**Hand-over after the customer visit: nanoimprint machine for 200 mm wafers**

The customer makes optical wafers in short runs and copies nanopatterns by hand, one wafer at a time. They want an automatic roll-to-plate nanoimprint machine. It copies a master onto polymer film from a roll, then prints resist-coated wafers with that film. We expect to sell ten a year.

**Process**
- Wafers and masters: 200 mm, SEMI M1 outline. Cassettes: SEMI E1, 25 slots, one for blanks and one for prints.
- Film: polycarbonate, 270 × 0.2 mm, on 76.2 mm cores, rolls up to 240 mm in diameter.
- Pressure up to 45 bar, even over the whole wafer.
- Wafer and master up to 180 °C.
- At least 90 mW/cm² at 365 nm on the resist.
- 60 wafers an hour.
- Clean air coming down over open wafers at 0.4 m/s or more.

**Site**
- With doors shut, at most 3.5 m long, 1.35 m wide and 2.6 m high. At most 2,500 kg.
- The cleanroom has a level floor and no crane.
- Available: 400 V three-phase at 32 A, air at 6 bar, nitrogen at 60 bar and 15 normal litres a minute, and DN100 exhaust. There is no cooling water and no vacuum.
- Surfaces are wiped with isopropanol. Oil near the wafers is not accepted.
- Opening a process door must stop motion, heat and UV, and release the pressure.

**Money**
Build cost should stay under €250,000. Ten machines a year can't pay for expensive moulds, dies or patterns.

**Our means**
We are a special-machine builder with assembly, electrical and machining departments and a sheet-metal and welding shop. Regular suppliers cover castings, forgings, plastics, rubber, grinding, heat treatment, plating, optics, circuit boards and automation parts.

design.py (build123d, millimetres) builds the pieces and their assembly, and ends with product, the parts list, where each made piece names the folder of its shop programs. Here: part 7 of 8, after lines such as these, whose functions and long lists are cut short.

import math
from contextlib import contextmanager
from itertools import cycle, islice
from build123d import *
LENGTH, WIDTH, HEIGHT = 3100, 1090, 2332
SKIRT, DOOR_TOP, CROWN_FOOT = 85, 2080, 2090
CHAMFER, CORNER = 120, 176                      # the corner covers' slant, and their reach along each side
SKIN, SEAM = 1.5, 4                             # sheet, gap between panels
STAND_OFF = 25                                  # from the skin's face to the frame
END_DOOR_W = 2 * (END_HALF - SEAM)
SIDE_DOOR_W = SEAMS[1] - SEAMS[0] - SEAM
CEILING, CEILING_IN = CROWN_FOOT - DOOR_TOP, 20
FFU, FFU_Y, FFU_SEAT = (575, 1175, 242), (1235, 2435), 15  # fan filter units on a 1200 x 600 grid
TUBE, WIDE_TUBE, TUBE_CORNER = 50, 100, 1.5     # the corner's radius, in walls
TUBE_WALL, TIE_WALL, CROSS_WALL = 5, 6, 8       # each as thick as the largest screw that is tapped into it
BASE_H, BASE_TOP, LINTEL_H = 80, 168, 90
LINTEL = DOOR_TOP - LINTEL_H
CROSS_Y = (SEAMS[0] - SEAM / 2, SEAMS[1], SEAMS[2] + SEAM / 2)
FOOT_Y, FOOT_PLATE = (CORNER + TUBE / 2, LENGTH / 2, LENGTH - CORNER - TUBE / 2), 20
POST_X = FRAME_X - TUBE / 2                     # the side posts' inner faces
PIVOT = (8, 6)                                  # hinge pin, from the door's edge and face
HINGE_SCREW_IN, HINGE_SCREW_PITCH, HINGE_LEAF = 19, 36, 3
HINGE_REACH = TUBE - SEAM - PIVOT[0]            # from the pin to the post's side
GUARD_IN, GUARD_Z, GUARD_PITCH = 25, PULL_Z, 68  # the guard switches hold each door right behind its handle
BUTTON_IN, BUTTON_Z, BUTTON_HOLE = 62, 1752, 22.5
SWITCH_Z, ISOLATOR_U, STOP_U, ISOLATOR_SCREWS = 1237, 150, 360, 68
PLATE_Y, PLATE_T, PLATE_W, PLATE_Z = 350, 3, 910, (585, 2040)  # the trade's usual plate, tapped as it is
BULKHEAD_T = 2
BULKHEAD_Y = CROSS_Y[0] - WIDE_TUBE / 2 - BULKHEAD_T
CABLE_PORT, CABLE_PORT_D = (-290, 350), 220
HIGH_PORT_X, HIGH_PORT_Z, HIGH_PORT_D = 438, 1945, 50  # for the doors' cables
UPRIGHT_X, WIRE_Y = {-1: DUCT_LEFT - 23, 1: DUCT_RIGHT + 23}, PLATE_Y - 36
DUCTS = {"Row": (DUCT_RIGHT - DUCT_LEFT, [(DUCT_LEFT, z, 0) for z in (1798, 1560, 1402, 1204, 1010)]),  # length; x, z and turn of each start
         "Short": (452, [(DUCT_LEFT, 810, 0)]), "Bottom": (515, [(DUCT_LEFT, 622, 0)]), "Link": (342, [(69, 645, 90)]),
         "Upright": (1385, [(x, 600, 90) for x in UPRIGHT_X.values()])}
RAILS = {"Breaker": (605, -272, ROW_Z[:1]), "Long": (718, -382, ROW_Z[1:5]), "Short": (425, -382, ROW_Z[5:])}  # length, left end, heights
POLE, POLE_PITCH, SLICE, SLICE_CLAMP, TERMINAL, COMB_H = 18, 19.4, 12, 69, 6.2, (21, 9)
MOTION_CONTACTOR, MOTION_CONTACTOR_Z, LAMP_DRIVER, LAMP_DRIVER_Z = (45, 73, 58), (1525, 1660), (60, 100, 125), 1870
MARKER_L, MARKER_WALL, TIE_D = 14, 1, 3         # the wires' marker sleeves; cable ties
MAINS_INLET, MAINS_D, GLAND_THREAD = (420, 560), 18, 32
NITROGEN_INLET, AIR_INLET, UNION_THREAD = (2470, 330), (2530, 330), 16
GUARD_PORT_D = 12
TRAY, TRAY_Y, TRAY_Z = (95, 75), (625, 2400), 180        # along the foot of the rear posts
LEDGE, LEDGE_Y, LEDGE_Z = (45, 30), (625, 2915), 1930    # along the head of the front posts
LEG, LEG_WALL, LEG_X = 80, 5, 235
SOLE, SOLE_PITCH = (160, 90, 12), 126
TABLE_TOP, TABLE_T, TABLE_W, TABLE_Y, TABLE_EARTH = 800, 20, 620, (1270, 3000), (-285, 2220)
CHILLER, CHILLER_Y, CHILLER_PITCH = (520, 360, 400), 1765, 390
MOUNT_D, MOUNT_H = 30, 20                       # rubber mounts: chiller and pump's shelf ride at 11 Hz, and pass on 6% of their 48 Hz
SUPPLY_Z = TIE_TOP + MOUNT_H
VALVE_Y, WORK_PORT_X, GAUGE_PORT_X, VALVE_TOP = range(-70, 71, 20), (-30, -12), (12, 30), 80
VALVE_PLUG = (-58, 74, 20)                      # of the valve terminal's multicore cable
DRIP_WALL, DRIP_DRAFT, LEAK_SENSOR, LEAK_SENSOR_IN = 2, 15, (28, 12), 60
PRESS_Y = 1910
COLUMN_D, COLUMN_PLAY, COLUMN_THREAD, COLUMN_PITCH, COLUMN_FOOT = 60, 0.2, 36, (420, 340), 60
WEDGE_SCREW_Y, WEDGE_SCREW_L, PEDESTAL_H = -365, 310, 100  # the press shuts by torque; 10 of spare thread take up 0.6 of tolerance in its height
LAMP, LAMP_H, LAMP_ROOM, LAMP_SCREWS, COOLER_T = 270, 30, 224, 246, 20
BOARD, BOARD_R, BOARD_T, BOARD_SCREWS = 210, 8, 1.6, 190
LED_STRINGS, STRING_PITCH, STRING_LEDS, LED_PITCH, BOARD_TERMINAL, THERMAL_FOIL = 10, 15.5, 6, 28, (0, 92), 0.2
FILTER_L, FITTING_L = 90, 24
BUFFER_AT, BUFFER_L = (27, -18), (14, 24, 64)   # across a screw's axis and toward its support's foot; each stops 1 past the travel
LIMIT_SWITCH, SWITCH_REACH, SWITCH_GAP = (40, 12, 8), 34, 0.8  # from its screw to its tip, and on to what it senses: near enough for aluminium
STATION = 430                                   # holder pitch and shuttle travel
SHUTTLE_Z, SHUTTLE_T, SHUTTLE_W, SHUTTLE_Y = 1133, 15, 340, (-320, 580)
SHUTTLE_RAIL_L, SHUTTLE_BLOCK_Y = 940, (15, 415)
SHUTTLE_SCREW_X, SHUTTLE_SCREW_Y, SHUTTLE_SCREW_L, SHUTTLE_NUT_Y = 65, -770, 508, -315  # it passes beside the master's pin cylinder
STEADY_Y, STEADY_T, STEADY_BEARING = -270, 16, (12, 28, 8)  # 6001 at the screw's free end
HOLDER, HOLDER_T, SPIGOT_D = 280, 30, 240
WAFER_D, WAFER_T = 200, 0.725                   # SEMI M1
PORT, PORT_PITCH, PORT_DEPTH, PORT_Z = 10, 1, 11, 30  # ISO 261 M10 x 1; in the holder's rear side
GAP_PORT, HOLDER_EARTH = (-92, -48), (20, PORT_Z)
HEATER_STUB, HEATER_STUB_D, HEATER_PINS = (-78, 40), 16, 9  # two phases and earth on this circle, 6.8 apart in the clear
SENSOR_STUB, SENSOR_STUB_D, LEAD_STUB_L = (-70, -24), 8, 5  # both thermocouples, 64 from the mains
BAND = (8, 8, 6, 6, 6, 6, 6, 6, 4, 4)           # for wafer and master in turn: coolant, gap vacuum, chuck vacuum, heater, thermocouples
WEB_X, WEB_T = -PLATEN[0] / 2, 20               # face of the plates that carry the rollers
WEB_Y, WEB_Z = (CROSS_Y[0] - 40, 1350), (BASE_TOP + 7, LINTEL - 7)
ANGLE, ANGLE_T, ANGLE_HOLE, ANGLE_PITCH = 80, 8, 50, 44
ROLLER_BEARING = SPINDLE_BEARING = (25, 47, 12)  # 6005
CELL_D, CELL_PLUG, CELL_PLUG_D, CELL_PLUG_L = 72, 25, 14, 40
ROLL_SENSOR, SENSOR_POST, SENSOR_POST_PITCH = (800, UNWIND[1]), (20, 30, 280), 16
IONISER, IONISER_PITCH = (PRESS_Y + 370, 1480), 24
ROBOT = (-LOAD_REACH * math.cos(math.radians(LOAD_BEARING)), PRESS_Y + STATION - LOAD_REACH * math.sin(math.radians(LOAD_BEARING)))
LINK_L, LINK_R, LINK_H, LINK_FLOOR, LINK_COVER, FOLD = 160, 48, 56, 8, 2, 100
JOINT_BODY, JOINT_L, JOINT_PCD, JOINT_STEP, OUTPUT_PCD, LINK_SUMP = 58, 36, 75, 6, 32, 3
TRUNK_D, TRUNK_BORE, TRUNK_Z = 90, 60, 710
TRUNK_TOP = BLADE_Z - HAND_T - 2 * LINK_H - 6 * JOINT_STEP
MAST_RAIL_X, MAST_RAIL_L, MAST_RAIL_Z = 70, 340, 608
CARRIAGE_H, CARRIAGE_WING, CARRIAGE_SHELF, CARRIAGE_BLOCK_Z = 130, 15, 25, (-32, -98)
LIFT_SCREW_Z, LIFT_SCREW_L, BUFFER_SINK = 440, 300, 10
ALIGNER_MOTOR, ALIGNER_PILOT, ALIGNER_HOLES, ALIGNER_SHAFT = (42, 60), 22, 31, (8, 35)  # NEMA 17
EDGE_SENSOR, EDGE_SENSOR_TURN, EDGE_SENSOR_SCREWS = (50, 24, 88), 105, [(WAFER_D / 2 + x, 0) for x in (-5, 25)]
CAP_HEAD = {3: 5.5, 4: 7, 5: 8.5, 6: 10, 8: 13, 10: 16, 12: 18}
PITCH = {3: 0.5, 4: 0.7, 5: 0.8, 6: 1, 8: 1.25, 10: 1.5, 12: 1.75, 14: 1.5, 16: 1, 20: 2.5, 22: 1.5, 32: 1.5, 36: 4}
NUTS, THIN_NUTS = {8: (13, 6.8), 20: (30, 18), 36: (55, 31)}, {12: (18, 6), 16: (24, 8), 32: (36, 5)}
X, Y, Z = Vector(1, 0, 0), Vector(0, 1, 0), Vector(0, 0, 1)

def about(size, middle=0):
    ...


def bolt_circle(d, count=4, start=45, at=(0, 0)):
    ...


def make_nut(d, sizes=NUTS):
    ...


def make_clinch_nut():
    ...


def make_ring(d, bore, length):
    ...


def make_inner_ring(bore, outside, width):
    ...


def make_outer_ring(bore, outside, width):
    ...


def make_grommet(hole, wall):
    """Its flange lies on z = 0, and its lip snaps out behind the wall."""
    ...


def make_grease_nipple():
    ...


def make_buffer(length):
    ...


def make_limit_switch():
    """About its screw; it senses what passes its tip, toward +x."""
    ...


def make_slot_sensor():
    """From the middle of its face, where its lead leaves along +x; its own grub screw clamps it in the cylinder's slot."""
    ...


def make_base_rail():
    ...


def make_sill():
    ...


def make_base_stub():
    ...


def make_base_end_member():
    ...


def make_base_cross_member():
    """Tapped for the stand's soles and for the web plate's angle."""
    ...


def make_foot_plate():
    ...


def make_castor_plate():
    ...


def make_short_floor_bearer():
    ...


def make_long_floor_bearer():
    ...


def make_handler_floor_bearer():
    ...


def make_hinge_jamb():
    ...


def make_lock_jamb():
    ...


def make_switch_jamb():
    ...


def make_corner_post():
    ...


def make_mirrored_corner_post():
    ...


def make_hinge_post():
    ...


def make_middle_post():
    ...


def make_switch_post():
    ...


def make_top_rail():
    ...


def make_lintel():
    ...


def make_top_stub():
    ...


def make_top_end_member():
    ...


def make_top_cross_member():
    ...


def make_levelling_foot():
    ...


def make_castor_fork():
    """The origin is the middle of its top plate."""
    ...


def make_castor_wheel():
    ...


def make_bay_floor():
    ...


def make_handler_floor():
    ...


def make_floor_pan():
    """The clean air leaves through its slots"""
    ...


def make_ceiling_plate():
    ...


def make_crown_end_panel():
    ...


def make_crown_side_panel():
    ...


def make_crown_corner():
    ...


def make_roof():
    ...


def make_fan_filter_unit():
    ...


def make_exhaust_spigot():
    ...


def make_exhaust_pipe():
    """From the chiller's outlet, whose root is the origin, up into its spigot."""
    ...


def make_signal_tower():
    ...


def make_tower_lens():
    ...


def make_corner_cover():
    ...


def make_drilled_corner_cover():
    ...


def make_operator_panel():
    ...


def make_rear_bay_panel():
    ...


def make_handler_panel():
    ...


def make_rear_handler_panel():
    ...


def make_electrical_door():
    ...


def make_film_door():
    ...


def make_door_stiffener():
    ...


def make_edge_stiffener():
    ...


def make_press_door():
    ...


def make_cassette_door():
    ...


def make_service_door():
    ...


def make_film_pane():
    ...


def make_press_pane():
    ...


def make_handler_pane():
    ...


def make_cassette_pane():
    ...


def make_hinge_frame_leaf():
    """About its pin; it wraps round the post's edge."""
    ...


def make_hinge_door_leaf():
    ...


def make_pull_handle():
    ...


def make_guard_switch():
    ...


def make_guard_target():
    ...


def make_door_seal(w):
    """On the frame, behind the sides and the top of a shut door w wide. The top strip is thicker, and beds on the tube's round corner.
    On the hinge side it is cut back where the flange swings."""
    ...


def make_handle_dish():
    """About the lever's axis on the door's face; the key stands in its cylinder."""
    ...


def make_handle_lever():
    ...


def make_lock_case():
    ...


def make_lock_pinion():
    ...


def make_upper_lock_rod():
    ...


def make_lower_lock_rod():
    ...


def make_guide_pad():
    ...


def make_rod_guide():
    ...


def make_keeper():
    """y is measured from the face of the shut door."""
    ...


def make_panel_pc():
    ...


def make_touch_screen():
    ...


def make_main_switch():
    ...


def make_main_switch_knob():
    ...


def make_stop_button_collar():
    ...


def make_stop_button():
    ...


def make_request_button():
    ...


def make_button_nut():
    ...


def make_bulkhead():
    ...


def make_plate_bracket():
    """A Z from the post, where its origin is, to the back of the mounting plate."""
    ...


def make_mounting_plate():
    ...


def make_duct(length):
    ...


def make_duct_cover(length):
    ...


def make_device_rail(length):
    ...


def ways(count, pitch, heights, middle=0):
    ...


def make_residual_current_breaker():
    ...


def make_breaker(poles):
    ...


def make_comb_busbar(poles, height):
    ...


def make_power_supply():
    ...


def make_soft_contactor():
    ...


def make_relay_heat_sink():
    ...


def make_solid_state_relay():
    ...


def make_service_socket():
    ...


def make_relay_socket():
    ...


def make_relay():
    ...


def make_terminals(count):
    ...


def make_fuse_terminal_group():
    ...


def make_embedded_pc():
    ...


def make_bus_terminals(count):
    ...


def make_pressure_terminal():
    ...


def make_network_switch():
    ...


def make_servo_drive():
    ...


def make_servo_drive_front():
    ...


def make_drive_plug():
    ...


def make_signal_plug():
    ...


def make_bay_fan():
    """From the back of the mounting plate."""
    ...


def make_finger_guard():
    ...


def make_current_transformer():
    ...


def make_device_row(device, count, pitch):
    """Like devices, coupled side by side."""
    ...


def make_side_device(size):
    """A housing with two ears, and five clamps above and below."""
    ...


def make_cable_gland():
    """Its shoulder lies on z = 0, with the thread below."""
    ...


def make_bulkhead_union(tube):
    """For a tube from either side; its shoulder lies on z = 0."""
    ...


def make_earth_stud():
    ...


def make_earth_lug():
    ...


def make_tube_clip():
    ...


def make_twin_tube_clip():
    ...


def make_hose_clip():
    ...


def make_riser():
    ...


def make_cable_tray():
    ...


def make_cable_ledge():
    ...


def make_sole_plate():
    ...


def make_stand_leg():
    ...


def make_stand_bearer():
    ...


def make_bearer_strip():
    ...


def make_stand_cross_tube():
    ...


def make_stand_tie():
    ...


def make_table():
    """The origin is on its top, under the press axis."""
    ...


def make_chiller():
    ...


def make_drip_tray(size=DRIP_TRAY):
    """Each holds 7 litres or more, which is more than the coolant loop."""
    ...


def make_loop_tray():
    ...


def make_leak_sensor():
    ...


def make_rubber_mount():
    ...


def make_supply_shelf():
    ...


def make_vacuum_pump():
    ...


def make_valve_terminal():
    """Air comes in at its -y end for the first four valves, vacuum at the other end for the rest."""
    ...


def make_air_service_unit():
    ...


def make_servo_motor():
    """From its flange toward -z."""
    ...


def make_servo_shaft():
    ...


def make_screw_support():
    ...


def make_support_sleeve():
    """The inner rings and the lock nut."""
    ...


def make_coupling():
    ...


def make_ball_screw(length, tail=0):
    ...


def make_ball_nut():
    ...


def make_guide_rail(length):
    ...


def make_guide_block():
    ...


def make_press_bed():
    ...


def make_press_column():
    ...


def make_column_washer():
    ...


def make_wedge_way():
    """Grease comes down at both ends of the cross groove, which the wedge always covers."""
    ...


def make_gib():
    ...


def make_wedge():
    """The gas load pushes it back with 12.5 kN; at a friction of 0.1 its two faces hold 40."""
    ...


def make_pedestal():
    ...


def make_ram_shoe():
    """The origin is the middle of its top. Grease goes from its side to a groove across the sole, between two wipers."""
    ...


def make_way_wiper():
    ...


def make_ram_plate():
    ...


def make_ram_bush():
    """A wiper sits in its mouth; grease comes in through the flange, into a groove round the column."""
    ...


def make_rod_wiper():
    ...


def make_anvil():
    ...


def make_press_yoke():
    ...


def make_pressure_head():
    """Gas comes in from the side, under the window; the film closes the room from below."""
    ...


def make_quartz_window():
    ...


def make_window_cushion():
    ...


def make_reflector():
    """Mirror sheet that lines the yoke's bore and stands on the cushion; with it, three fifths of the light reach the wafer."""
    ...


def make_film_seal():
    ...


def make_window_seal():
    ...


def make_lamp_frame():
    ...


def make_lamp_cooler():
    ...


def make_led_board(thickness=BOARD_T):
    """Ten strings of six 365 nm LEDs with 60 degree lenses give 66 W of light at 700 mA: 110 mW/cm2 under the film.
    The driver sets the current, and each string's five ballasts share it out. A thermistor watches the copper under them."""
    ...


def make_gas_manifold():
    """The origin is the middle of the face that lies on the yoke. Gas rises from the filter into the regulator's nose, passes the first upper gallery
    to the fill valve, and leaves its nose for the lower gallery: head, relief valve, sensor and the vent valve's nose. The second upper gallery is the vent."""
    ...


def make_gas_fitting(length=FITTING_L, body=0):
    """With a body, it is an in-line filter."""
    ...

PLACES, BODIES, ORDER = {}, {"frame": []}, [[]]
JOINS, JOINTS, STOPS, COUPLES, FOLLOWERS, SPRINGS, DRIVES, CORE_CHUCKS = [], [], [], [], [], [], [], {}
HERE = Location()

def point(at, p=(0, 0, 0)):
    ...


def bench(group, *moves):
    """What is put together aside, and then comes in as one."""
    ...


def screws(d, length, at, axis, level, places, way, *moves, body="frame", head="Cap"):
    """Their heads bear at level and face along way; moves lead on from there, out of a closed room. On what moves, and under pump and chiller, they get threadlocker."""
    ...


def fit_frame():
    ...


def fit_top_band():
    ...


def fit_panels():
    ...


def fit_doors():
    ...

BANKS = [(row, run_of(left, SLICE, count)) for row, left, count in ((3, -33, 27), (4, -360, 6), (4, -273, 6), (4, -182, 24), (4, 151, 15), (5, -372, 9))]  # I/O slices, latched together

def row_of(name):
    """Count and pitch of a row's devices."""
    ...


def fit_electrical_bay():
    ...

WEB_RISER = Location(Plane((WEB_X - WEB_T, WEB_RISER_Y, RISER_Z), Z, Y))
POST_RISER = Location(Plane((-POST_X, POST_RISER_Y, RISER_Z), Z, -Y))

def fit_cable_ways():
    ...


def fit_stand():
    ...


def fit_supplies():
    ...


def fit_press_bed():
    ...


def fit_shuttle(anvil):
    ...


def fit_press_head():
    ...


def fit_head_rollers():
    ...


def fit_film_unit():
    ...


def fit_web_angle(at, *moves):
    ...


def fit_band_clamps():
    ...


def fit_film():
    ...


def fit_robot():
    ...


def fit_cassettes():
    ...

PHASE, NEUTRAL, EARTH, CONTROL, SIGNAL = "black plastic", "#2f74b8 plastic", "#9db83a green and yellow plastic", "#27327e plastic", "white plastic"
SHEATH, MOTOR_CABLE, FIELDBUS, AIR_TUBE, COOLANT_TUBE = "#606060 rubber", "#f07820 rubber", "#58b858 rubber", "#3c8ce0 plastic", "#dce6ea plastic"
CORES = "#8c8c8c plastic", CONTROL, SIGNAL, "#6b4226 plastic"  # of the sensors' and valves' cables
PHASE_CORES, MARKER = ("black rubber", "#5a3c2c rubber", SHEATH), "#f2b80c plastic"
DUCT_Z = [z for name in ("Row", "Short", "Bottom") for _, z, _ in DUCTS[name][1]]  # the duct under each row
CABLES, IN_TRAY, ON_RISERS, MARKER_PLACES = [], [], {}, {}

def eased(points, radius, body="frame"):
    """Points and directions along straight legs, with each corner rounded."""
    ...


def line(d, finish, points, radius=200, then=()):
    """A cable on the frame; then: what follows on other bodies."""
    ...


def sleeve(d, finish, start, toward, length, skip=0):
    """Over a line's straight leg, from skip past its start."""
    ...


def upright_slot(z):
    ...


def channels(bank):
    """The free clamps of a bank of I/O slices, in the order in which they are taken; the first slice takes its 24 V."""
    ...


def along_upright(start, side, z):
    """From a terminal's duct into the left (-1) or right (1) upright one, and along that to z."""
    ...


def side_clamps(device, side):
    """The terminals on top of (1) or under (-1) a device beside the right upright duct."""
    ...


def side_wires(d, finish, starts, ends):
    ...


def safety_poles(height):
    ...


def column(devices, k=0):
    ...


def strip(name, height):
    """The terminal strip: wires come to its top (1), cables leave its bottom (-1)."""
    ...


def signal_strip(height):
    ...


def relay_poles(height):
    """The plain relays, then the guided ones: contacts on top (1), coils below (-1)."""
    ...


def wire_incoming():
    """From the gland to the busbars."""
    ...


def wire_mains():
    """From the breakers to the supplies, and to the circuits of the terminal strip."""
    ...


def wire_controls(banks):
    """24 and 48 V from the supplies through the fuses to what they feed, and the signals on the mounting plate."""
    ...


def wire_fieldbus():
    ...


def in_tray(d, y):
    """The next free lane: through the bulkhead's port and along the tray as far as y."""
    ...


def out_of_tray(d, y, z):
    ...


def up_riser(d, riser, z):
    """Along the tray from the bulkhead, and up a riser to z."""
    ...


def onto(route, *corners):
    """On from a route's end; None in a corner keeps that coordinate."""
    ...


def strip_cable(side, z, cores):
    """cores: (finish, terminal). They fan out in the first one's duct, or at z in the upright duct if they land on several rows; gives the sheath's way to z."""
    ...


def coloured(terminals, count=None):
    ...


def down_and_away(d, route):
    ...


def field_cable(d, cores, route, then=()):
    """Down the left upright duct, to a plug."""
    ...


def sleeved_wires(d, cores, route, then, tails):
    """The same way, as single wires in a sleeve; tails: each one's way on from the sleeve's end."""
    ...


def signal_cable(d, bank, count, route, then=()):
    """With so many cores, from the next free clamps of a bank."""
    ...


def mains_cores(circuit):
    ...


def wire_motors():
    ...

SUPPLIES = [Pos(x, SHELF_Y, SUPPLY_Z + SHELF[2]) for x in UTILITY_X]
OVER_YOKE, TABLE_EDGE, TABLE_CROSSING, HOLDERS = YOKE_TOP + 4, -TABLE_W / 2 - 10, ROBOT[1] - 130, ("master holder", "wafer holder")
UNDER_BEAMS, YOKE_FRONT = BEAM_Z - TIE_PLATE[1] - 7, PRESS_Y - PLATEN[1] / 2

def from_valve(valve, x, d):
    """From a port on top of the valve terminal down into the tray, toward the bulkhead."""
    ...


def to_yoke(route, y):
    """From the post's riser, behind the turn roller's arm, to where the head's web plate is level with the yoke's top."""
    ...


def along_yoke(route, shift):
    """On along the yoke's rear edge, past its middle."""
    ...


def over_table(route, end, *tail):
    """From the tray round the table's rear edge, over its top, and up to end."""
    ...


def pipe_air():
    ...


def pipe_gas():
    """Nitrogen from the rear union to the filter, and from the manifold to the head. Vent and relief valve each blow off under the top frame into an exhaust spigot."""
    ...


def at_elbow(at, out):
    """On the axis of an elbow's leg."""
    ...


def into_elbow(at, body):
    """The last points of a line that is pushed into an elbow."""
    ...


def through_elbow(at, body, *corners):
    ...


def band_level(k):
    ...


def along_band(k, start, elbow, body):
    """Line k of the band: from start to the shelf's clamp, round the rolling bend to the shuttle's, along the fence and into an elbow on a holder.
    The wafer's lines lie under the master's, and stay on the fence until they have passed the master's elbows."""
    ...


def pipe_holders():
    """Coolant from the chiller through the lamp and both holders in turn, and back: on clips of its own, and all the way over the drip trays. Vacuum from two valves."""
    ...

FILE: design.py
def wire_heaters(banks):
    """Two phases and earth run in one sleeve, insulated with silicone; a second earth core leaves it before the gland, for the holder itself.
    Both thermocouples have a screened sleeve and a gland of their own: one controls the heat, the other trips the safety terminal."""
    for k, (body, heater) in enumerate(zip(HOLDERS, PLACES["Chuck heater"])):
        circuit, earths = strip("Terminal group", -1)[2 + k], column(strip("Earth terminal", -1))
        couples = list(zip(cycle((SIGNAL, CORES[0])), [*islice(banks[0], 2), *safety_poles(-38)[1 + k]]))
        power = [(PHASE, circuit[0]), (PHASE, circuit[1]), (EARTH, earths[2 + k])]
        for elbow, lane, cores, stub, circle in zip(PLACES["Lead elbow"][2 * k:], (9 - k, 7 - k), (couples, power), (SENSOR_STUB, HEATER_STUB), (SENSOR_STUB_D / 2, HEATER_PINS)):
            well = [(stub[0] - circle, None, None)] if cores is power else []  # where they fan out
            pins = [point(heater, (*p, -LEAD_STUB_L)) for p in bolt_circle(circle, len(cores), 180 / len(cores), stub)]
            route, band = along_band(lane, up_riser(BAND[lane], POST_RISER, band_level(lane)), elbow, body)
            tails = [through_elbow(elbow, body, *well, (*pin[:2], None), pin) for pin in pins]
            shared = sleeved_wires(BAND[lane], [(finish.replace("plastic", "silicone rubber"), end) for finish, end in cores], route, band, tails)
        screw = (-HOLDER / 2 - 1, PRESS_Y + k * STATION + HOLDER_EARTH[0], SHUTTLE_Z + HOLDER_EARTH[1])
        line(2, EARTH, along_upright(earths[10 + k], -1, 590), 15, shared[:-2] + eased(onto([shared[-3][1]], (*screw[:2], None), (None, None, screw[2] + 4)), 8, body)[1:])


def wire_switches(banks):
    """Limit switches, cassette sensors and the cylinders' sensors."""
    for k, at in enumerate(PLACES["Limit sensor"]):
        tail, clear = [point(at, (SWITCH_REACH - LIMIT_SWITCH[0] - lead, 0, LIMIT_SWITCH[2] / 2)) for lead in (0, 20)]
        if k < 4:
            y = min(clear[1], PRESS_Y + COLUMN_PITCH[1] / 2 - COLUMN_D)
            way = onto(up_riser(4, POST_RISER, TABLE_TOP + 4), (TABLE_EDGE + 20 + 5 * k, None, None), (None, y, None), (None, None, clear[2]), (clear[0], None, None))
        else:
            way = onto(in_tray(4, clear[1]), (clear[0] - 40 - k, None, None), (None, None, clear[2]))
        signal_cable(4, banks[3], 3, onto(way, clear, tail))
    for k, at in enumerate(PLACES["Cassette sensor"]):
        signal_cable(4, banks[3], 3, over_table(in_tray(4, TABLE_CROSSING - 20 + 6 * k), *[point(at, p) for p in ((-45, 0, -90), (0, 0, -90), (0, 0, -55))]))
    pinch, master, wafer, peel = [[point(at, (lead, 0, 0)) for lead in (45, 0)] for at in PLACES["Cylinder sensor"]]
    for way, tail in ((onto(up_riser(4, POST_RISER, pinch[0][2]), (WEB_X - 2 * WEB_T, WEB_Y[1] + 3, None), (pinch[0][0], None, None)), pinch),
                      (onto(up_riser(4, POST_RISER, UNDER_BEAMS), (*master[0][:2], None)), master),
                      (over_table(in_tray(4, wafer[0][1]), wafer[0])[:-1], wafer),
                      (onto(along_yoke(up_riser(4, POST_RISER, OVER_YOKE), 4), (peel[0][0], PRESS_Y + 140, OVER_YOKE + 60), (None, peel[0][1], None)), peel)):
        signal_cable(4, banks[0], 4, way + tail)


def wire_aligner(banks):
    """Motor with encoder, edge sensor, and the vacuum for its chuck."""
    motor, sensor = PLACES["Aligner motor"][0], PLACES["Edge sensor"][0]
    plug = [point(motor, (-ALIGNER_MOTOR[0] / 2 - lead, 0, 10 - ALIGNER_MOTOR[1])) for lead in (25, 0)]
    tail = [point(sensor, (WAFER_D / 2 + 25, EDGE_SENSOR[1] / 2 + lead, 20)) for lead in (20, 0)]
    signal_cable(6, banks[4], 8, over_table(in_tray(6, TABLE_CROSSING + 13), *plug))
    signal_cable(4, banks[0], 3, over_table(in_tray(4, TABLE_CROSSING + 27), *tail))
    line(6, "black plastic", over_table(onto(from_valve(6, WORK_PORT_X[0], 6)[:4], (None, TABLE_CROSSING + 20, None)), point(motor, (0, 0, -ALIGNER_MOTOR[1] - 5))), 60)


def wire_robot(banks):
    """48 V and fieldbus hang in a loop under the carriage and rise through the trunk; from actuator to actuator they pass the hollow shafts."""
    joints, links, low = PLACES["Joint actuator"], PLACES["Arm link"], TRUNK_Z - CARRIAGE_SHELF
    x, y = ROBOT[0], ROBOT[1] - 8
    loop = [["frame", [x - 110, y - 190, LIFT_SCREW_Z - 60], [0, 0, 1]], ["frame", [x - 60, y - 150, LIFT_SCREW_Z + 20], [0.7, 0.7, 0]], ["frame", [x - 10, y - 70, LIFT_SCREW_Z - 20], [0, 1, 0]]]
    rise = eased([(x, y, low - 30), (x, y, TRUNK_TOP - 150), point(joints[0], (0, -22, -80)), point(joints[0], (0, -22, -JOINT_L))], 30, "lift")
    signal_cable(6, banks[4], 4, in_tray(6, TRAY_Y[1]), loop + rise)
    for at, link, following, on, body in zip(joints, links, joints[1:], ("lift", "shoulder"), ("shoulder", "elbow")):
        under = [point(at, p) for p in ((25, 0, -JOINT_L), (25, 0, -JOINT_L - 13), (0, 0, -JOINT_L - 13), (0, 0, -JOINT_L + 12))]
        over = [point(link, p) for p in ((0, 0, 0), (0, 0, 40), (LINK_L - 60, 0, 40))] + [point(following, (-JOINT_BODY / 2, 0, 40 - LINK_H))]
        line(4, SHEATH, [], then=eased(under, 12, on) + eased(over, 16, body))

def wire_process(banks):
    valves, pump, unit = SUPPLIES
    chiller, motor = (-CHILLER[0] / 2, CHILLER_Y + 60, SUPPLY_Z + 60), point(pump, (0, -60, 104))
    for circuit, route in ((4, onto(out_of_tray(6, *chiller[1:]), chiller)), (5, onto(out_of_tray(6, motor[1] - 45, motor[2] + 50), (motor[0] - 50, None, None), (*motor[:2], None), motor))):
        field_cable(6, mains_cores(circuit), route)
    plug, coil = point(valves, VALVE_PLUG), point(unit, (0, 54, 195))
    field_cable(6, [(PHASE, end) for end in islice(banks[2], 9)], onto(out_of_tray(6, plug[1] + 25, plug[2] + 30), (plug[0] - 35, *plug[1:]), plug))
    signal_cable(5, banks[2], 2, onto(out_of_tray(5, coil[1] + 40, coil[2] + 90), (coil[0] - 60, None, None), (*coil[:2], None), coil))
    cell, sensor = point(PLACES["Tension cell"][0], (CELL_PLUG, 0, -CELL_PLUG_L)), point(PLACES["Roll sensor"][0], (0, 0, -55))
    signal_cable(5, banks[0], 3, onto(up_riser(5, WEB_RISER, cell[2]), (cell[0] - 50, cell[1], None), cell))
    port = (CABLE_PORT[0] + 50, BULKHEAD_Y - 70, CABLE_PORT[1] + 60)
    signal_cable(5, banks[0], 3, onto([port], (None, ROLL_SENSOR[0] - 13, None), (None, None, sensor[2]), (-70, None, None), (-40, sensor[1] - 35, None), (0, None, None), sensor))
    for k, (name, height, bank, cores) in enumerate((("Gas regulator", 120, 2, 3), ("Fill valve", 72, 2, 2), ("Vent valve", 72, 2, 2), ("Pressure sensor", 69, 0, 2))):
        top = point(PLACES[name][0], (0, 0, height))
        way = to_yoke(up_riser(5, POST_RISER, OVER_YOKE), YOKE_FRONT + 20 - 5 * k)
        signal_cable(5, banks[bank], cores, onto(way, (143 + 5 * k, None, None), (None, top[1], None), (top[0] - 45, None, None), (None, None, top[2] + 35), (top[0], None, None), top))
    contacts, zero = relay_poles(1), column(strip("Neutral terminal", -1)[13:])
    elbow, bar = PLACES["Lead elbow"][-1], (WEB_X + 30, IONISER[0] - 13, IONISER[1])
    way = onto(to_yoke(up_riser(6, POST_RISER, OVER_YOKE), YOKE_FRONT), (-130, None, None), at_elbow(elbow, 70), at_elbow(elbow, 30))
    minus, plus = side_clamps(2, -1)[1::2]
    side_wires(3, CONTROL, zero[:1], [minus])
    pins = [point(PLACES["LED board"][0], (*p, BOARD_T)) for p in ways(3, 3, BOARD_TERMINAL[1:], BOARD_TERMINAL[0])]  # return, thermistor, supply
    sleeved_wires(6, [(CONTROL, zero[0]), (SIGNAL, next(banks[0])), (CONTROL, along_upright(plus, 1, upright_slot(DUCT_Z[4])))], way,
                  into_elbow(elbow, "frame"), [through_elbow(elbow, "frame", (None, PRESS_Y - LAMP_ROOM / 2, None), (*pin[:2], None), pin) for pin in pins])
    field_cable(5, [(CONTROL, contacts[5][1]), (CONTROL, zero[1])], onto(along_yoke(up_riser(5, POST_RISER, OVER_YOKE), -2), (bar[0], PRESS_Y + 130, bar[2]), bar))
    for at in PLACES["Leak sensor"]:
        top = point(at, (0, 0, LEAK_SENSOR[1]))
        signal_cable(4, banks[3], 3, onto(out_of_tray(4, max(top[1], WEB_Y[1] + 20), TRAY_Z + TRAY[1] + 25), (top[0], None, None), (None, top[1], None), top))
    signal_cable(4, banks[3], 2, onto(out_of_tray(4, chiller[1] + 30, chiller[2]), (chiller[0], None, None)))  # its flow switch


def overhead(k, terminals, side, y):
    """Round the mounting plate's edge, through the bulkhead's high port, and on as far as y: on the operator's side, in the ledge."""
    x, z, slot, edge = side * (HIGH_PORT_X - 5 + 6 * (k % 4)), LEDGE_Z + 5 + 6 * (k // 4), upright_slot(HIGH_PORT_Z + 15 * (k // 2)), side * (PLATE_W / 2 + 12)
    return [*strip_cable(side, slot, coloured(terminals)), (edge, WIRE_Y + 6 * (k % 2), slot), (edge, PLATE_Y + 60, slot), (x, BULKHEAD_Y - 60, z), (x, y, z)]


def off_ledge(k, terminals, y, z):
    """Over the ledge's rim at y, and down along a post to z."""
    return onto(overhead(k, terminals, 1, y - 50), (None, y - 20, LEDGE_Z + LEDGE[1] + 15), (POST_X - LEDGE[0] - 15, y, None), (None, None, LEDGE_Z - 20), (POST_X - 25, None, LEDGE_Z - 70), (None, None, z))


def wire_guards(banks):
    """Three cores each to the stop button and the request buttons; the guard switches have a fourth, from an output, for their magnet."""
    signals, inside = signal_strip(-1), WIDTH / 2 - 14
    for cores in signals[1:6]:
        cores.append(next(banks[1]))
    y, slot, edge = CORNER + SEAM + STOP_U, upright_slot(SWITCH_Z + 60), PLATE_W / 2 + 12
    line(5, SHEATH, [*strip_cable(1, slot, coloured(signals[0])), (edge, WIRE_Y, slot), (edge, y, slot), (edge, y, SWITCH_Z), (WIDTH / 2 - 55, y, SWITCH_Z)], 15)
    film, press, cassette, rear_press, rear_film = [[point(at, (0, -TUBE - 25, 0)), point(at)] for at in PLACES["Guard switch"]]
    for k, tail in enumerate((film, press)):
        line(5, SHEATH, off_ledge(k, signals[1 + k], *tail[0][1:]) + tail[1:], 15)
    way = onto(overhead(2, signals[3], 1, FOOT_Y[2] - 60), (None, FOOT_Y[2], LINTEL - 4), (cassette[0][0], None, None), (None, cassette[0][1], None))
    line(5, SHEATH, way + cassette, 15)
    field_cable(5, coloured(signals[4]), onto(up_riser(5, POST_RISER, GUARD_Z - 120), (rear_press[0][0] + 20, *rear_press[0][1:]), rear_press[1]))
    line(5, SHEATH, onto(overhead(2, signals[5], -1, rear_film[0][1]), *rear_film), 15)
    on_panel, *on_door = [at.position for at in PLACES["Request button"]]
    line(5, SHEATH, [*off_ledge(3, signals[6], on_panel.Y, on_panel.Z), (on_panel.X - 18, on_panel.Y, on_panel.Z)], 15)
    for k, button in enumerate(on_door):  # in a loop past the hinge, and over the pane inside the door
        loop, top = on_door[0].Y + 22 - 6 * k, DOOR_TOP - 30 - 8 * k
        way = [(inside - 12, loop, BUTTON_Z - 60), (inside - 12, loop, LINTEL - 60), (inside, loop, LINTEL - 25), (inside, loop, top), (inside, button.Y, top), (inside, button.Y, BUTTON_Z + 11)]
        line(5, SHEATH, off_ledge(4 + k, signals[7 + k], loop - 45, BUTTON_Z - 60), 15, [["frame", [POST_X + 10, loop + 10, BUTTON_Z - 150], [1, 0, 0]], *eased(way, 15, "press door")])


def earth_table():
    way = out_of_tray(5, TABLE_EARTH[1], TABLE_TOP + 2.5)
    line(5, EARTH, along_upright(strip("Earth terminal", -1)[12][0], -1, 590), 15, down_and_away(5, onto(way, (TABLE_EARTH[0] - CAP_HEAD[6] / 2, None, None))))


def earth_doors():
    doors = [j["name"] for j in JOINTS if j["name"].endswith(" door")]
    for body, pin in zip(doors[:-1], PLACES["Hinge frame leaf"][1::3]):  # earth straps, from a screw of the middle hinge's frame leaf to one of its door leaf
        post, z = STAND_OFF - PIVOT[1] + HINGE_SCREW_IN, -HINGE_SCREW_PITCH / 2
        line(4, EARTH, [point(pin, (HINGE_REACH + HINGE_LEAF + 2, post, z - 4)), point(pin, (HINGE_REACH + 6, post, z - 70))], 15,
             eased([point(pin, (HINGE_REACH + 6, 4, z - 70)), point(pin, (HINGE_REACH + 6, 4, -20)), point(pin, (29, 1, -20))], 15, body))


def wire_roof(banks):
    z = CROWN_FOOT + 30
    for k, y in enumerate(FFU_Y):
        line(6, SHEATH, onto(strip_cable(1, z, mains_cores(6 + k)), (UPRIGHT_X[1] + 7 * k, WIRE_Y + 90, CROWN_FOOT + 3), (None, y, None), (FFU[0] / 2 + 40, None, z), (FFU[0] / 2, None, None)), 18)
    for at in PLACES["Signal tower"]:
        back, tower = point(at, (0, 100, 0)), point(at)
        way = onto(strip_cable(1, z, coloured(banks[0], 4)), (UPRIGHT_X[1] + 14, WIRE_Y + math.copysign(90, tower[1] - WIRE_Y), CROWN_FOOT + 3), (None, tower[1], None), (back[0], None, None))
        line(5, SHEATH, [*way, back, tower], 15)


def mark_wires():
    """A marker sleeve on each wire at its clamp; the blue wires on the faces of the I/O slices have none."""
    ends = [(cable["through"][end][1], cable) for cable in CABLES for end in (0, -1)]
    for clamp, place in MARKER_PLACES.items():
        wire = next((cable for end, cable in ends if math.dist(end, clamp) < 0.2), None)
        if wire and (place[0] == clamp or wire["finish"] != CONTROL):
            sleeve(wire["d"] + 2 * MARKER_WALL, MARKER, *place)


def all_cables():
    banks = [channels(k) for k in range(len(BANKS))]
    wire_incoming()
    wire_mains()
    wire_controls(banks)
    wire_fieldbus()
    wire_motors()
    wire_process(banks)
    wire_heaters(banks)
    wire_switches(banks)
    wire_aligner(banks)
    wire_robot(banks)
    wire_guards(banks)
    earth_table()
    earth_doors()
    wire_roof(banks)
    pipe_air()
    pipe_gas()
    pipe_holders()
    mark_wires()
    return CABLES


def lay_out():
    fit_frame()
    fit_film_unit()
    fit_cable_ways()
    with bench("process unit", Z * 4, Y * 100, Z * 20, Y * 1850):
        fit_stand()
        fit_shuttle(fit_press_bed())
        fit_press_head()
        fit_head_rollers()
        fit_robot()
    screws(8, 20, HERE, "z", BASE_TOP + SOLE[2], [(x, y) for leg in (-LEG_X, LEG_X) for x in about(SOLE_PITCH, leg) for y in CROSS_Y[1:]], Z)
    fit_web_angle(Pos(WEB_X, WEB_Y[1] - ANGLE / 2, TABLE_TOP), Z * 40, -Y * 120, X * 900)
    fit_band_clamps()
    fit_supplies()
    fit_cassettes()
    fit_electrical_bay()
    fit_film()
    fit_panels()
    fit_doors()
    fit_top_band()


def copies(name, shape):
    return [at * shape for at in PLACES[name]]


# ======================================================================== Bill of pieces

STAINLESS, ALUMINIUM, TOOLING_PLATE, STEEL, BRONZE = "stainless steel 304", "aluminium 6061-T6", "aluminium tooling plate", "mild steel S235", "bronze CuSn12"
BRUSHED, MIRROR, SMOKED, ANODISED, NICKEL, PAINTED = "brushed stainless steel", "polished stainless steel", "smoked clear", "aluminium", "nickel", "light grey paint"
TOWER = "wall signal tower, three tiers, 24 V 4 W"
HINGE = "concealed stainless cabinet hinge 110 with weld-on door plate"
SWING_HANDLE = "swing handle 275 with lock cylinder and detent"
ROD_LOCK = "rack and pinion rod lock with two roller rods"
FOAM_STRIP = "self-adhesive soft EPDM foam strip 10 x 8 and 10 x 12, 5 kPa"
PANEL_PC = "panel PC, 24 inch touch screen, 24 V 60 W"
MAIN_SWITCH = "main switch, three poles, 400 V 40 A"
STOP_BUTTON = "emergency stop button 22 mm, latching, two break contacts"
SOLID_RELAY = "solid-state relay on heat sink, 400 V 20 A"
SERVO_DRIVE = "servo drive, two axes, 400 V 2 x 3 A, safe torque off"
SERVO = "servo motor 60 flange with encoder and brake, 400 V 600 W, 1.9 N m, 3000 rpm"
SUPPORT = "fixed bearing unit 12 with motor bracket"
PROFILE_GUIDE = "profile rail guide, size 15, with wipers"
REEL_MOTOR, FEED_MOTOR = [f"servo gear motor 20:1 with clamping hollow shaft and brake, {volts} V 200 W, 11 N m" for volts in (48, 400)]
JOINT_ACTUATOR = "hollow-shaft strain wave servo actuator 100:1, 48 V 40 W, 4 N m"
STEPPER = "hollow-shaft stepper motor NEMA 17 with encoder and swivel, 48 V 12 W, 0.3 N m"
PIN_ACTUATOR = "compact air cylinder 20 x 15 with throttle and pilot check fittings, 6 bar"
SLIDE_ACTUATOR = "guided air cylinder 25 x 20, long body with four ball bushings 16, with throttle fittings, 6 bar"
FILM = "polycarbonate stamp film 270 x 0.2"
DUCT_GREY = "#84888a plastic"


def made(folder, material, finish, **words):
    return {"folder": folder, "material": material, "finish": finish, **words}


def bought(name, finish, grams, **words):
    return {"bought": name, "finish": finish, "grams": grams, **words}


def thread(d, start, end, pitch=None):
    return [{"male": True, "d": d, "pitch": pitch or PITCH[d], "from": list(start), "to": list(end)}]


def tapped(d, mouths, way, depth):
    return [{"male": False, "d": d, "pitch": PITCH[d], "from": list(p), "to": list(Vector(*p) + way * depth)} for p in mouths]


def gas_part(name, finish, grams):
    return bought(name + ", M14 x 1.5 with ISO 9974-2 type E seal", finish, grams, threads=thread(14, (0, 0, 0), (0, 0, -11)))


def port_part(name, finish, grams, length=7):
    return bought(name + ", M10 x 1", finish, grams, threads=thread(PORT, (0, 0, 0), (0, 0, -length), PORT_PITCH))


def stop_bolt(length):
    return bought(f"stop bolt M5 with urethane cap, {length} long", NICKEL, length // 2, threads=thread(5, (0, 0, 0), (0, 0, -8)))


def rubber_mount(grade, rate):
    return bought(f"vibration mount 30 x 20 with M6 stud and thread, {grade}, {rate} N/mm", "black rubber", 40,
                  threads=thread(6, (0, 0, 0), (0, 0, -10)) + tapped(6, [(0, 0, MOUNT_H)], -Z, 11))


def terminal_bank(bank):
    count = len(BANKS[bank][1])
    return bought(f"{count} fieldbus I/O terminals 12 mm, 24 V", "#e6e6e6 plastic", 55 * count)


def grommet(name, grams):
    return bought(name, "black rubber", grams, material="rubber EPDM")


if __name__ == "__main__":
    lay_out()
    assembly = Compound(children=[
        *copies("Clinch nut", make_clinch_nut()),  # Clinch nut
        *copies("Roller bearing inner ring", make_inner_ring(*ROLLER_BEARING)),  # Roller bearing inner ring
        *copies("Spindle bearing inner ring", make_inner_ring(*SPINDLE_BEARING)),  # Spindle bearing inner ring
        *copies("Steady bearing inner ring", make_inner_ring(*STEADY_BEARING)),  # Steady bearing inner ring
        *copies("Roller bearing outer ring", make_outer_ring(*ROLLER_BEARING)),  # Roller bearing outer ring
        *copies("Spindle bearing outer ring", make_outer_ring(*SPINDLE_BEARING)),  # Spindle bearing outer ring
        *copies("Steady bearing outer ring", make_outer_ring(*STEADY_BEARING)),  # Steady bearing outer ring
        *copies("Base rail", make_base_rail()),  # Base rail
        *copies("Sill", make_sill()),  # Sill
        *copies("Base stub", make_base_stub()),  # Base stub
        *copies("Base end member", make_base_end_member()),  # Base end member
        *copies("Base cross member", make_base_cross_member()),  # Base cross member
        *copies("Foot plate", make_foot_plate()),  # Foot plate
        *copies("Castor plate", make_castor_plate()),  # Castor plate
        *copies("Short floor bearer", make_short_floor_bearer()),  # Short floor bearer
        *copies("Long floor bearer", make_long_floor_bearer()),  # Long floor bearer
        *copies("Handler floor bearer", make_handler_floor_bearer()),  # Handler floor bearer
        *copies("Hinge jamb", make_hinge_jamb()),  # Hinge jamb
        *copies("Lock jamb", make_lock_jamb()),  # Lock jamb
        *copies("Switch jamb", make_switch_jamb()),  # Switch jamb
        *copies("Corner post", make_corner_post()),  # Corner post
        *copies("Mirrored corner post", make_mirrored_corner_post()),  # Mirrored corner post
        *copies("Hinge post", make_hinge_post()),  # Hinge post
        *copies("Middle post", make_middle_post()),  # Middle post
        *copies("Switch post", make_switch_post()),  # Switch post
        *copies("Top rail", make_top_rail()),  # Top rail
        *copies("Lintel", make_lintel()),  # Lintel
        *copies("Top stub", make_top_stub()),  # Top stub
        *copies("Top end member", make_top_end_member()),  # Top end member
        *copies("Top cross member", make_top_cross_member()),  # Top cross member
        *copies("Levelling foot", make_levelling_foot()),  # Levelling foot
        *copies("Castor fork", make_castor_fork()),  # Castor fork
        *copies("Castor wheel", make_castor_wheel()),  # Castor wheel
        *copies("Bay floor", make_bay_floor()),  # Bay floor
        *copies("Handler floor", make_handler_floor()),  # Handler floor
        *copies("Floor pan", make_floor_pan()),  # Floor pan
        *copies("Ceiling plate", make_ceiling_plate()),  # Ceiling plate
        *copies("Crown end panel", make_crown_end_panel()),  # Crown end panel
        *copies("Crown side panel", make_crown_side_panel()),  # Crown side panel
        *copies("Crown corner", make_crown_corner()),  # Crown corner
        *copies("Roof", make_roof()),  # Roof
        *copies("Fan filter unit", make_fan_filter_unit()),  # Fan filter unit
        *copies("Exhaust spigot", make_exhaust_spigot()),  # Exhaust spigot
        *copies("Exhaust pipe", make_exhaust_pipe()),  # Exhaust pipe
        *copies("Signal tower", make_signal_tower()),  # Signal tower
        *copies("Green lens", make_tower_lens()),  # Green lens
        *copies("Amber lens", make_tower_lens()),  # Amber lens
        *copies("Red lens", make_tower_lens()),  # Red lens
        *copies("Corner cover", make_corner_cover()),  # Corner cover
        *copies("Drilled corner cover", make_drilled_corner_cover()),  # Drilled corner cover
        *copies("Operator panel", make_operator_panel()),  # Operator panel
        *copies("Rear bay panel", make_rear_bay_panel()),  # Rear bay panel
        *copies("Handler panel", make_handler_panel()),  # Handler panel
        *copies("Rear handler panel", make_rear_handler_panel()),  # Rear handler panel
        *copies("Electrical door", make_electrical_door()),  # Electrical door
        *copies("Film door", make_film_door()),  # Film door
        *copies("Door stiffener", make_door_stiffener()),  # Door stiffener
        *copies("Edge stiffener", make_edge_stiffener()),  # Edge stiffener
        *copies("Press door", make_press_door()),  # Press door
        *copies("Cassette door", make_cassette_door()),  # Cassette door
        *copies("Service door", make_service_door()),  # Service door
        *copies("Film pane", make_film_pane()),  # Film pane
        *copies("Press pane", make_press_pane()),  # Press pane
        *copies("Handler pane", make_handler_pane()),  # Handler pane
        *copies("Cassette pane", make_cassette_pane()),  # Cassette pane
        *copies("Hinge frame leaf", make_hinge_frame_leaf()),  # Hinge frame leaf
        *copies("Hinge door leaf", make_hinge_door_leaf()),  # Hinge door leaf
        *copies("Pull handle", make_pull_handle()),  # Pull handle
        *copies("Guard switch", make_guard_switch()),  # Guard switch
        *copies("Guard target", make_guard_target()),  # Guard target
        *copies("Side door seal", make_door_seal(SIDE_DOOR_W)),  # Side door seal
        *copies("End door seal", make_door_seal(END_DOOR_W)),  # End door seal
        *copies("Handle dish", make_handle_dish()),  # Handle dish
        *copies("Handle lever", make_handle_lever()),  # Handle lever
        *copies("Lock case", make_lock_case()),  # Lock case
        *copies("Lock pinion", make_lock_pinion()),  # Lock pinion
        *copies("Upper lock rod", make_upper_lock_rod()),  # Upper lock rod
        *copies("Lower lock rod", make_lower_lock_rod()),  # Lower lock rod
        *copies("Guide pad", make_guide_pad()),  # Guide pad
        *copies("Rod guide", make_rod_guide()),  # Rod guide
        *copies("Keeper", make_keeper()),  # Keeper
        *copies("Panel PC", make_panel_pc()),  # Panel PC
        *copies("Touch screen", make_touch_screen()),  # Touch screen
        *copies("Main switch", make_main_switch()),  # Main switch
        *copies("Main switch knob", make_main_switch_knob()),  # Main switch knob
        *copies("Stop button collar", make_stop_button_collar()),  # Stop button collar
        *copies("Stop button", make_stop_button()),  # Stop button
        *copies("Request button", make_request_button()),  # Request button
        *copies("Button nut", make_button_nut()),  # Button nut
        *copies("Bulkhead", make_bulkhead()),  # Bulkhead
        *copies("Plate bracket", make_plate_bracket()),  # Plate bracket
        *copies("Mounting plate", make_mounting_plate()),  # Mounting plate
        *copies("Row duct", make_duct(DUCTS["Row"][0])),  # Row duct
        *copies("Short duct", make_duct(DUCTS["Short"][0])),  # Short duct
        *copies("Bottom duct", make_duct(DUCTS["Bottom"][0])),  # Bottom duct
        *copies("Link duct", make_duct(DUCTS["Link"][0])),  # Link duct
        *copies("Upright duct", make_duct(DUCTS["Upright"][0])),  # Upright duct
        *copies("Row duct cover", make_duct_cover(DUCTS["Row"][0])),  # Row duct cover
        *copies("Short duct cover", make_duct_cover(DUCTS["Short"][0])),  # Short duct cover
        *copies("Bottom duct cover", make_duct_cover(DUCTS["Bottom"][0])),  # Bottom duct cover
        *copies("Link duct cover", make_duct_cover(DUCTS["Link"][0])),  # Link duct cover
        *copies("Upright duct cover", make_duct_cover(DUCTS["Upright"][0])),  # Upright duct cover
        *copies("Breaker rail", make_device_rail(RAILS["Breaker"][0])),  # Breaker rail
        *copies("Long rail", make_device_rail(RAILS["Long"][0])),  # Long rail
        *copies("Short rail", make_device_rail(RAILS["Short"][0])),  # Short rail
        *copies("Residual current breaker", make_residual_current_breaker()),  # Residual current breaker
        *copies("Three-pole breaker row", make_device_row(make_breaker(3), *row_of("Three-pole breaker row"))),  # Three-pole breaker row
        *copies("Breaker row", make_device_row(make_breaker(1), *row_of("Breaker row"))),  # Breaker row
        *copies("Comb busbar", make_comb_busbar(12, COMB_H[0])),  # Comb busbar
        *copies("Branch busbar", make_comb_busbar(11, COMB_H[1])),  # Branch busbar
        *copies("Power supply", make_power_supply()),  # Power supply
        *copies("Motion supply", make_power_supply()),  # Motion supply
        *copies("Motion contactor", make_side_device(MOTION_CONTACTOR)),  # Motion contactor
        *copies("Lamp driver", make_side_device(LAMP_DRIVER)),  # Lamp driver
        *copies("Soft contactor", make_soft_contactor()),  # Soft contactor
        *copies("Relay heat sink", make_relay_heat_sink()),  # Relay heat sink
        *copies("Solid-state relay", make_solid_state_relay()),  # Solid-state relay
        *copies("Service socket", make_service_socket()),  # Service socket
        *copies("Long socket row", make_device_row(make_relay_socket(), *row_of("Long socket row"))),  # Long socket row
        *copies("Short socket row", make_device_row(make_relay_socket(), *row_of("Short socket row"))),  # Short socket row
        *copies("Relay", make_relay()),  # Relay
        *copies("Guided relay", make_relay()),  # Guided relay
        *copies("Terminal group", make_terminals(3)),  # Terminal group
        *copies("Short terminal strip", make_terminals(9)),  # Short terminal strip
        *copies("Long terminal strip", make_terminals(21)),  # Long terminal strip
        *copies("Neutral terminal", make_terminals(1)),  # Neutral terminal
        *copies("Common terminal block", make_terminals(9)),  # Common terminal block
        *copies("Earth terminal", make_terminals(1)),  # Earth terminal
        *copies("Fuse terminal row", make_device_row(make_fuse_terminal_group(), *row_of("Fuse terminal row"))),  # Fuse terminal row
        *copies("Embedded PC", make_embedded_pc()),  # Embedded PC
        *copies("Analogue terminal bank", make_bus_terminals(len(BANKS[0][1]))),  # Analogue terminal bank
        *copies("Output terminal bank", make_bus_terminals(len(BANKS[1][1]))),  # Output terminal bank
        *copies("Digital terminal bank", make_bus_terminals(len(BANKS[3][1]))),  # Digital terminal bank
        *copies("Motion terminal bank", make_bus_terminals(len(BANKS[4][1]))),  # Motion terminal bank
        *copies("Input terminal bank", make_bus_terminals(len(BANKS[5][1]))),  # Input terminal bank
        *copies("Bus terminal", make_bus_terminals(1)),  # Bus terminal
        *copies("Separation terminal", make_bus_terminals(1)),  # Separation terminal
        *copies("Safety terminal row", make_device_row(make_bus_terminals(2), *row_of("Safety terminal row"))),  # Safety terminal row
        *copies("Pressure terminal row", make_device_row(make_pressure_terminal(), *row_of("Pressure terminal row"))),  # Pressure terminal row
        *copies("Network switch", make_network_switch()),  # Network switch
        *copies("Servo drive", make_servo_drive()),  # Servo drive
        *copies("Servo drive front", make_servo_drive_front()),  # Servo drive front
        *copies("Drive plug", make_drive_plug()),  # Drive plug
        *copies("Signal plug", make_signal_plug()),  # Signal plug
        *copies("Bay fan", make_bay_fan()),  # Bay fan
        *copies("Finger guard", make_finger_guard()),  # Finger guard
        *copies("Current transformer", make_current_transformer()),  # Current transformer
        *copies("Cable gland", make_cable_gland()),  # Cable gland
        *copies("Gland nut", make_nut(GLAND_THREAD, THIN_NUTS)),  # Gland nut
        *copies("Nitrogen union", make_bulkhead_union(6)),  # Nitrogen union
        *copies("Air union", make_bulkhead_union(8)),  # Air union
        *copies("Union nut", make_nut(UNION_THREAD, THIN_NUTS)),  # Union nut
        *copies("Earth stud", make_earth_stud()),  # Earth stud
        *copies("Earth lug", make_earth_lug()),  # Earth lug
        *copies("Toothed washer", make_ring(15, 8.4, 0.8)),  # Toothed washer
        *copies("Tube clip", make_tube_clip()),  # Tube clip
        *copies("Twin tube clip", make_twin_tube_clip()),  # Twin tube clip
        *copies("Hose clip", make_hose_clip()),  # Hose clip
        *copies("Post grommet", make_grommet(GUARD_PORT_D, TUBE_WALL)),  # Post grommet
        *copies("Bulkhead grommet", make_grommet(HIGH_PORT_D, BULKHEAD_T)),  # Bulkhead grommet
        *copies("Ceiling grommet", make_grommet(HIGH_PORT_D, CEILING)),  # Ceiling grommet
        *copies("Port grommet", make_grommet(CABLE_PORT_D, BULKHEAD_T)),  # Port grommet
        *copies("Cable tray", make_cable_tray()),  # Cable tray
        *copies("Cable ledge", make_cable_ledge()),  # Cable ledge
        *copies("Riser", make_riser()),  # Riser
        *copies("Sole plate", make_sole_plate()),  # Sole plate
        *copies("Stand leg", make_stand_leg()),  # Stand leg
        *copies("Stand bearer", make_stand_bearer()),  # Stand bearer
        *copies("Bearer strip", make_bearer_strip()),  # Bearer strip
        *copies("Stand cross tube", make_stand_cross_tube()),  # Stand cross tube
        *copies("Stand tie", make_stand_tie()),  # Stand tie
        *copies("Table", make_table()),  # Table
        *copies("Chiller", make_chiller()),  # Chiller
        *copies("Chiller mount", make_rubber_mount()),  # Chiller mount
        *copies("Shelf mount", make_rubber_mount()),  # Shelf mount
        *copies("Drip tray", make_drip_tray()),  # Drip tray
        *copies("Loop tray", make_loop_tray()),  # Loop tray
        *copies("Leak sensor", make_leak_sensor()),  # Leak sensor
        *copies("Supply shelf", make_supply_shelf()),  # Supply shelf
        *copies("Vacuum pump", make_vacuum_pump()),  # Vacuum pump
        *copies("Valve terminal", make_valve_terminal()),  # Valve terminal
        *copies("Air service unit", make_air_service_unit()),  # Air service unit
        *copies("Servo motor", make_servo_motor()),  # Servo motor
        *copies("Servo shaft", make_servo_shaft()),  # Servo shaft
        *copies("Screw support", make_screw_support()),  # Screw support
        *copies("Support sleeve", make_support_sleeve()),  # Support sleeve
        *copies("Coupling", make_coupling()),  # Coupling
        *copies("Wedge screw", make_ball_screw(WEDGE_SCREW_L)),  # Wedge screw

        *copies("Shuttle screw", make_ball_screw(SHUTTLE_SCREW_L, SHUTTLE_SCREW_Y + SHUTTLE_SCREW_L - STEADY_Y)),  # Shuttle screw
        *copies("Lift screw", make_ball_screw(LIFT_SCREW_L)),  # Lift screw
        *copies("Wedge nut", make_ball_nut()),  # Wedge nut
        *copies("Shuttle nut", make_ball_nut()),  # Shuttle nut
        *copies("Lift nut", make_ball_nut()),  # Lift nut
        *copies("Shuttle rail", make_guide_rail(SHUTTLE_RAIL_L)),  # Shuttle rail
        *copies("Mast rail", make_guide_rail(MAST_RAIL_L)),  # Mast rail
        *copies("Guide block", make_guide_block()),  # Guide block
        *copies("Grease nipple", make_grease_nipple()),  # Grease nipple
        *copies("Limit sensor", make_limit_switch()),  # Limit sensor
        *copies("Cylinder sensor", make_slot_sensor()),  # Cylinder sensor
        *copies("Short buffer", make_buffer(BUFFER_L[0])),  # Short buffer
        *copies("Long buffer", make_buffer(BUFFER_L[1])),  # Long buffer
        *copies("Wedge buffer", make_buffer(BUFFER_L[2])),  # Wedge buffer
        *copies("Press bed", make_press_bed()),  # Press bed
        *copies("Press column", make_press_column()),  # Press column
        *copies("Column washer", make_column_washer()),  # Column washer
        *copies("Wedge way", make_wedge_way()),  # Wedge way
        *copies("Gib", make_gib()),  # Gib
        *copies("Wedge", make_wedge()),  # Wedge
        *copies("Pedestal", make_pedestal()),  # Pedestal
        *copies("Ram shoe", make_ram_shoe()),  # Ram shoe
        *copies("Ram plate", make_ram_plate()),  # Ram plate
        *copies("Ram bush", make_ram_bush()),  # Ram bush
        *copies("Rod wiper", make_rod_wiper()),  # Rod wiper
        *copies("Way wiper", make_way_wiper()),  # Way wiper
        *copies("Anvil", make_anvil()),  # Anvil
        *copies("Press yoke", make_press_yoke()),  # Press yoke
        *copies("Pressure head", make_pressure_head()),  # Pressure head
        *copies("Quartz window", make_quartz_window()),  # Quartz window
        *copies("Window cushion", make_window_cushion()),  # Window cushion
        *copies("Reflector", make_reflector()),  # Reflector
        *copies("Film seal", make_film_seal()),  # Film seal
        *copies("Window seal", make_window_seal()),  # Window seal
        *copies("Lamp frame", make_lamp_frame()),  # Lamp frame
        *copies("Lamp cooler", make_lamp_cooler()),  # Lamp cooler
        *copies("LED board", make_led_board()),  # LED board
        *copies("Thermal foil", make_led_board(THERMAL_FOIL)),  # Thermal foil
        *copies("Gas manifold", make_gas_manifold()),  # Gas manifold
        *copies("Gas filter", make_gas_fitting(FILTER_L, 28)),  # Gas filter
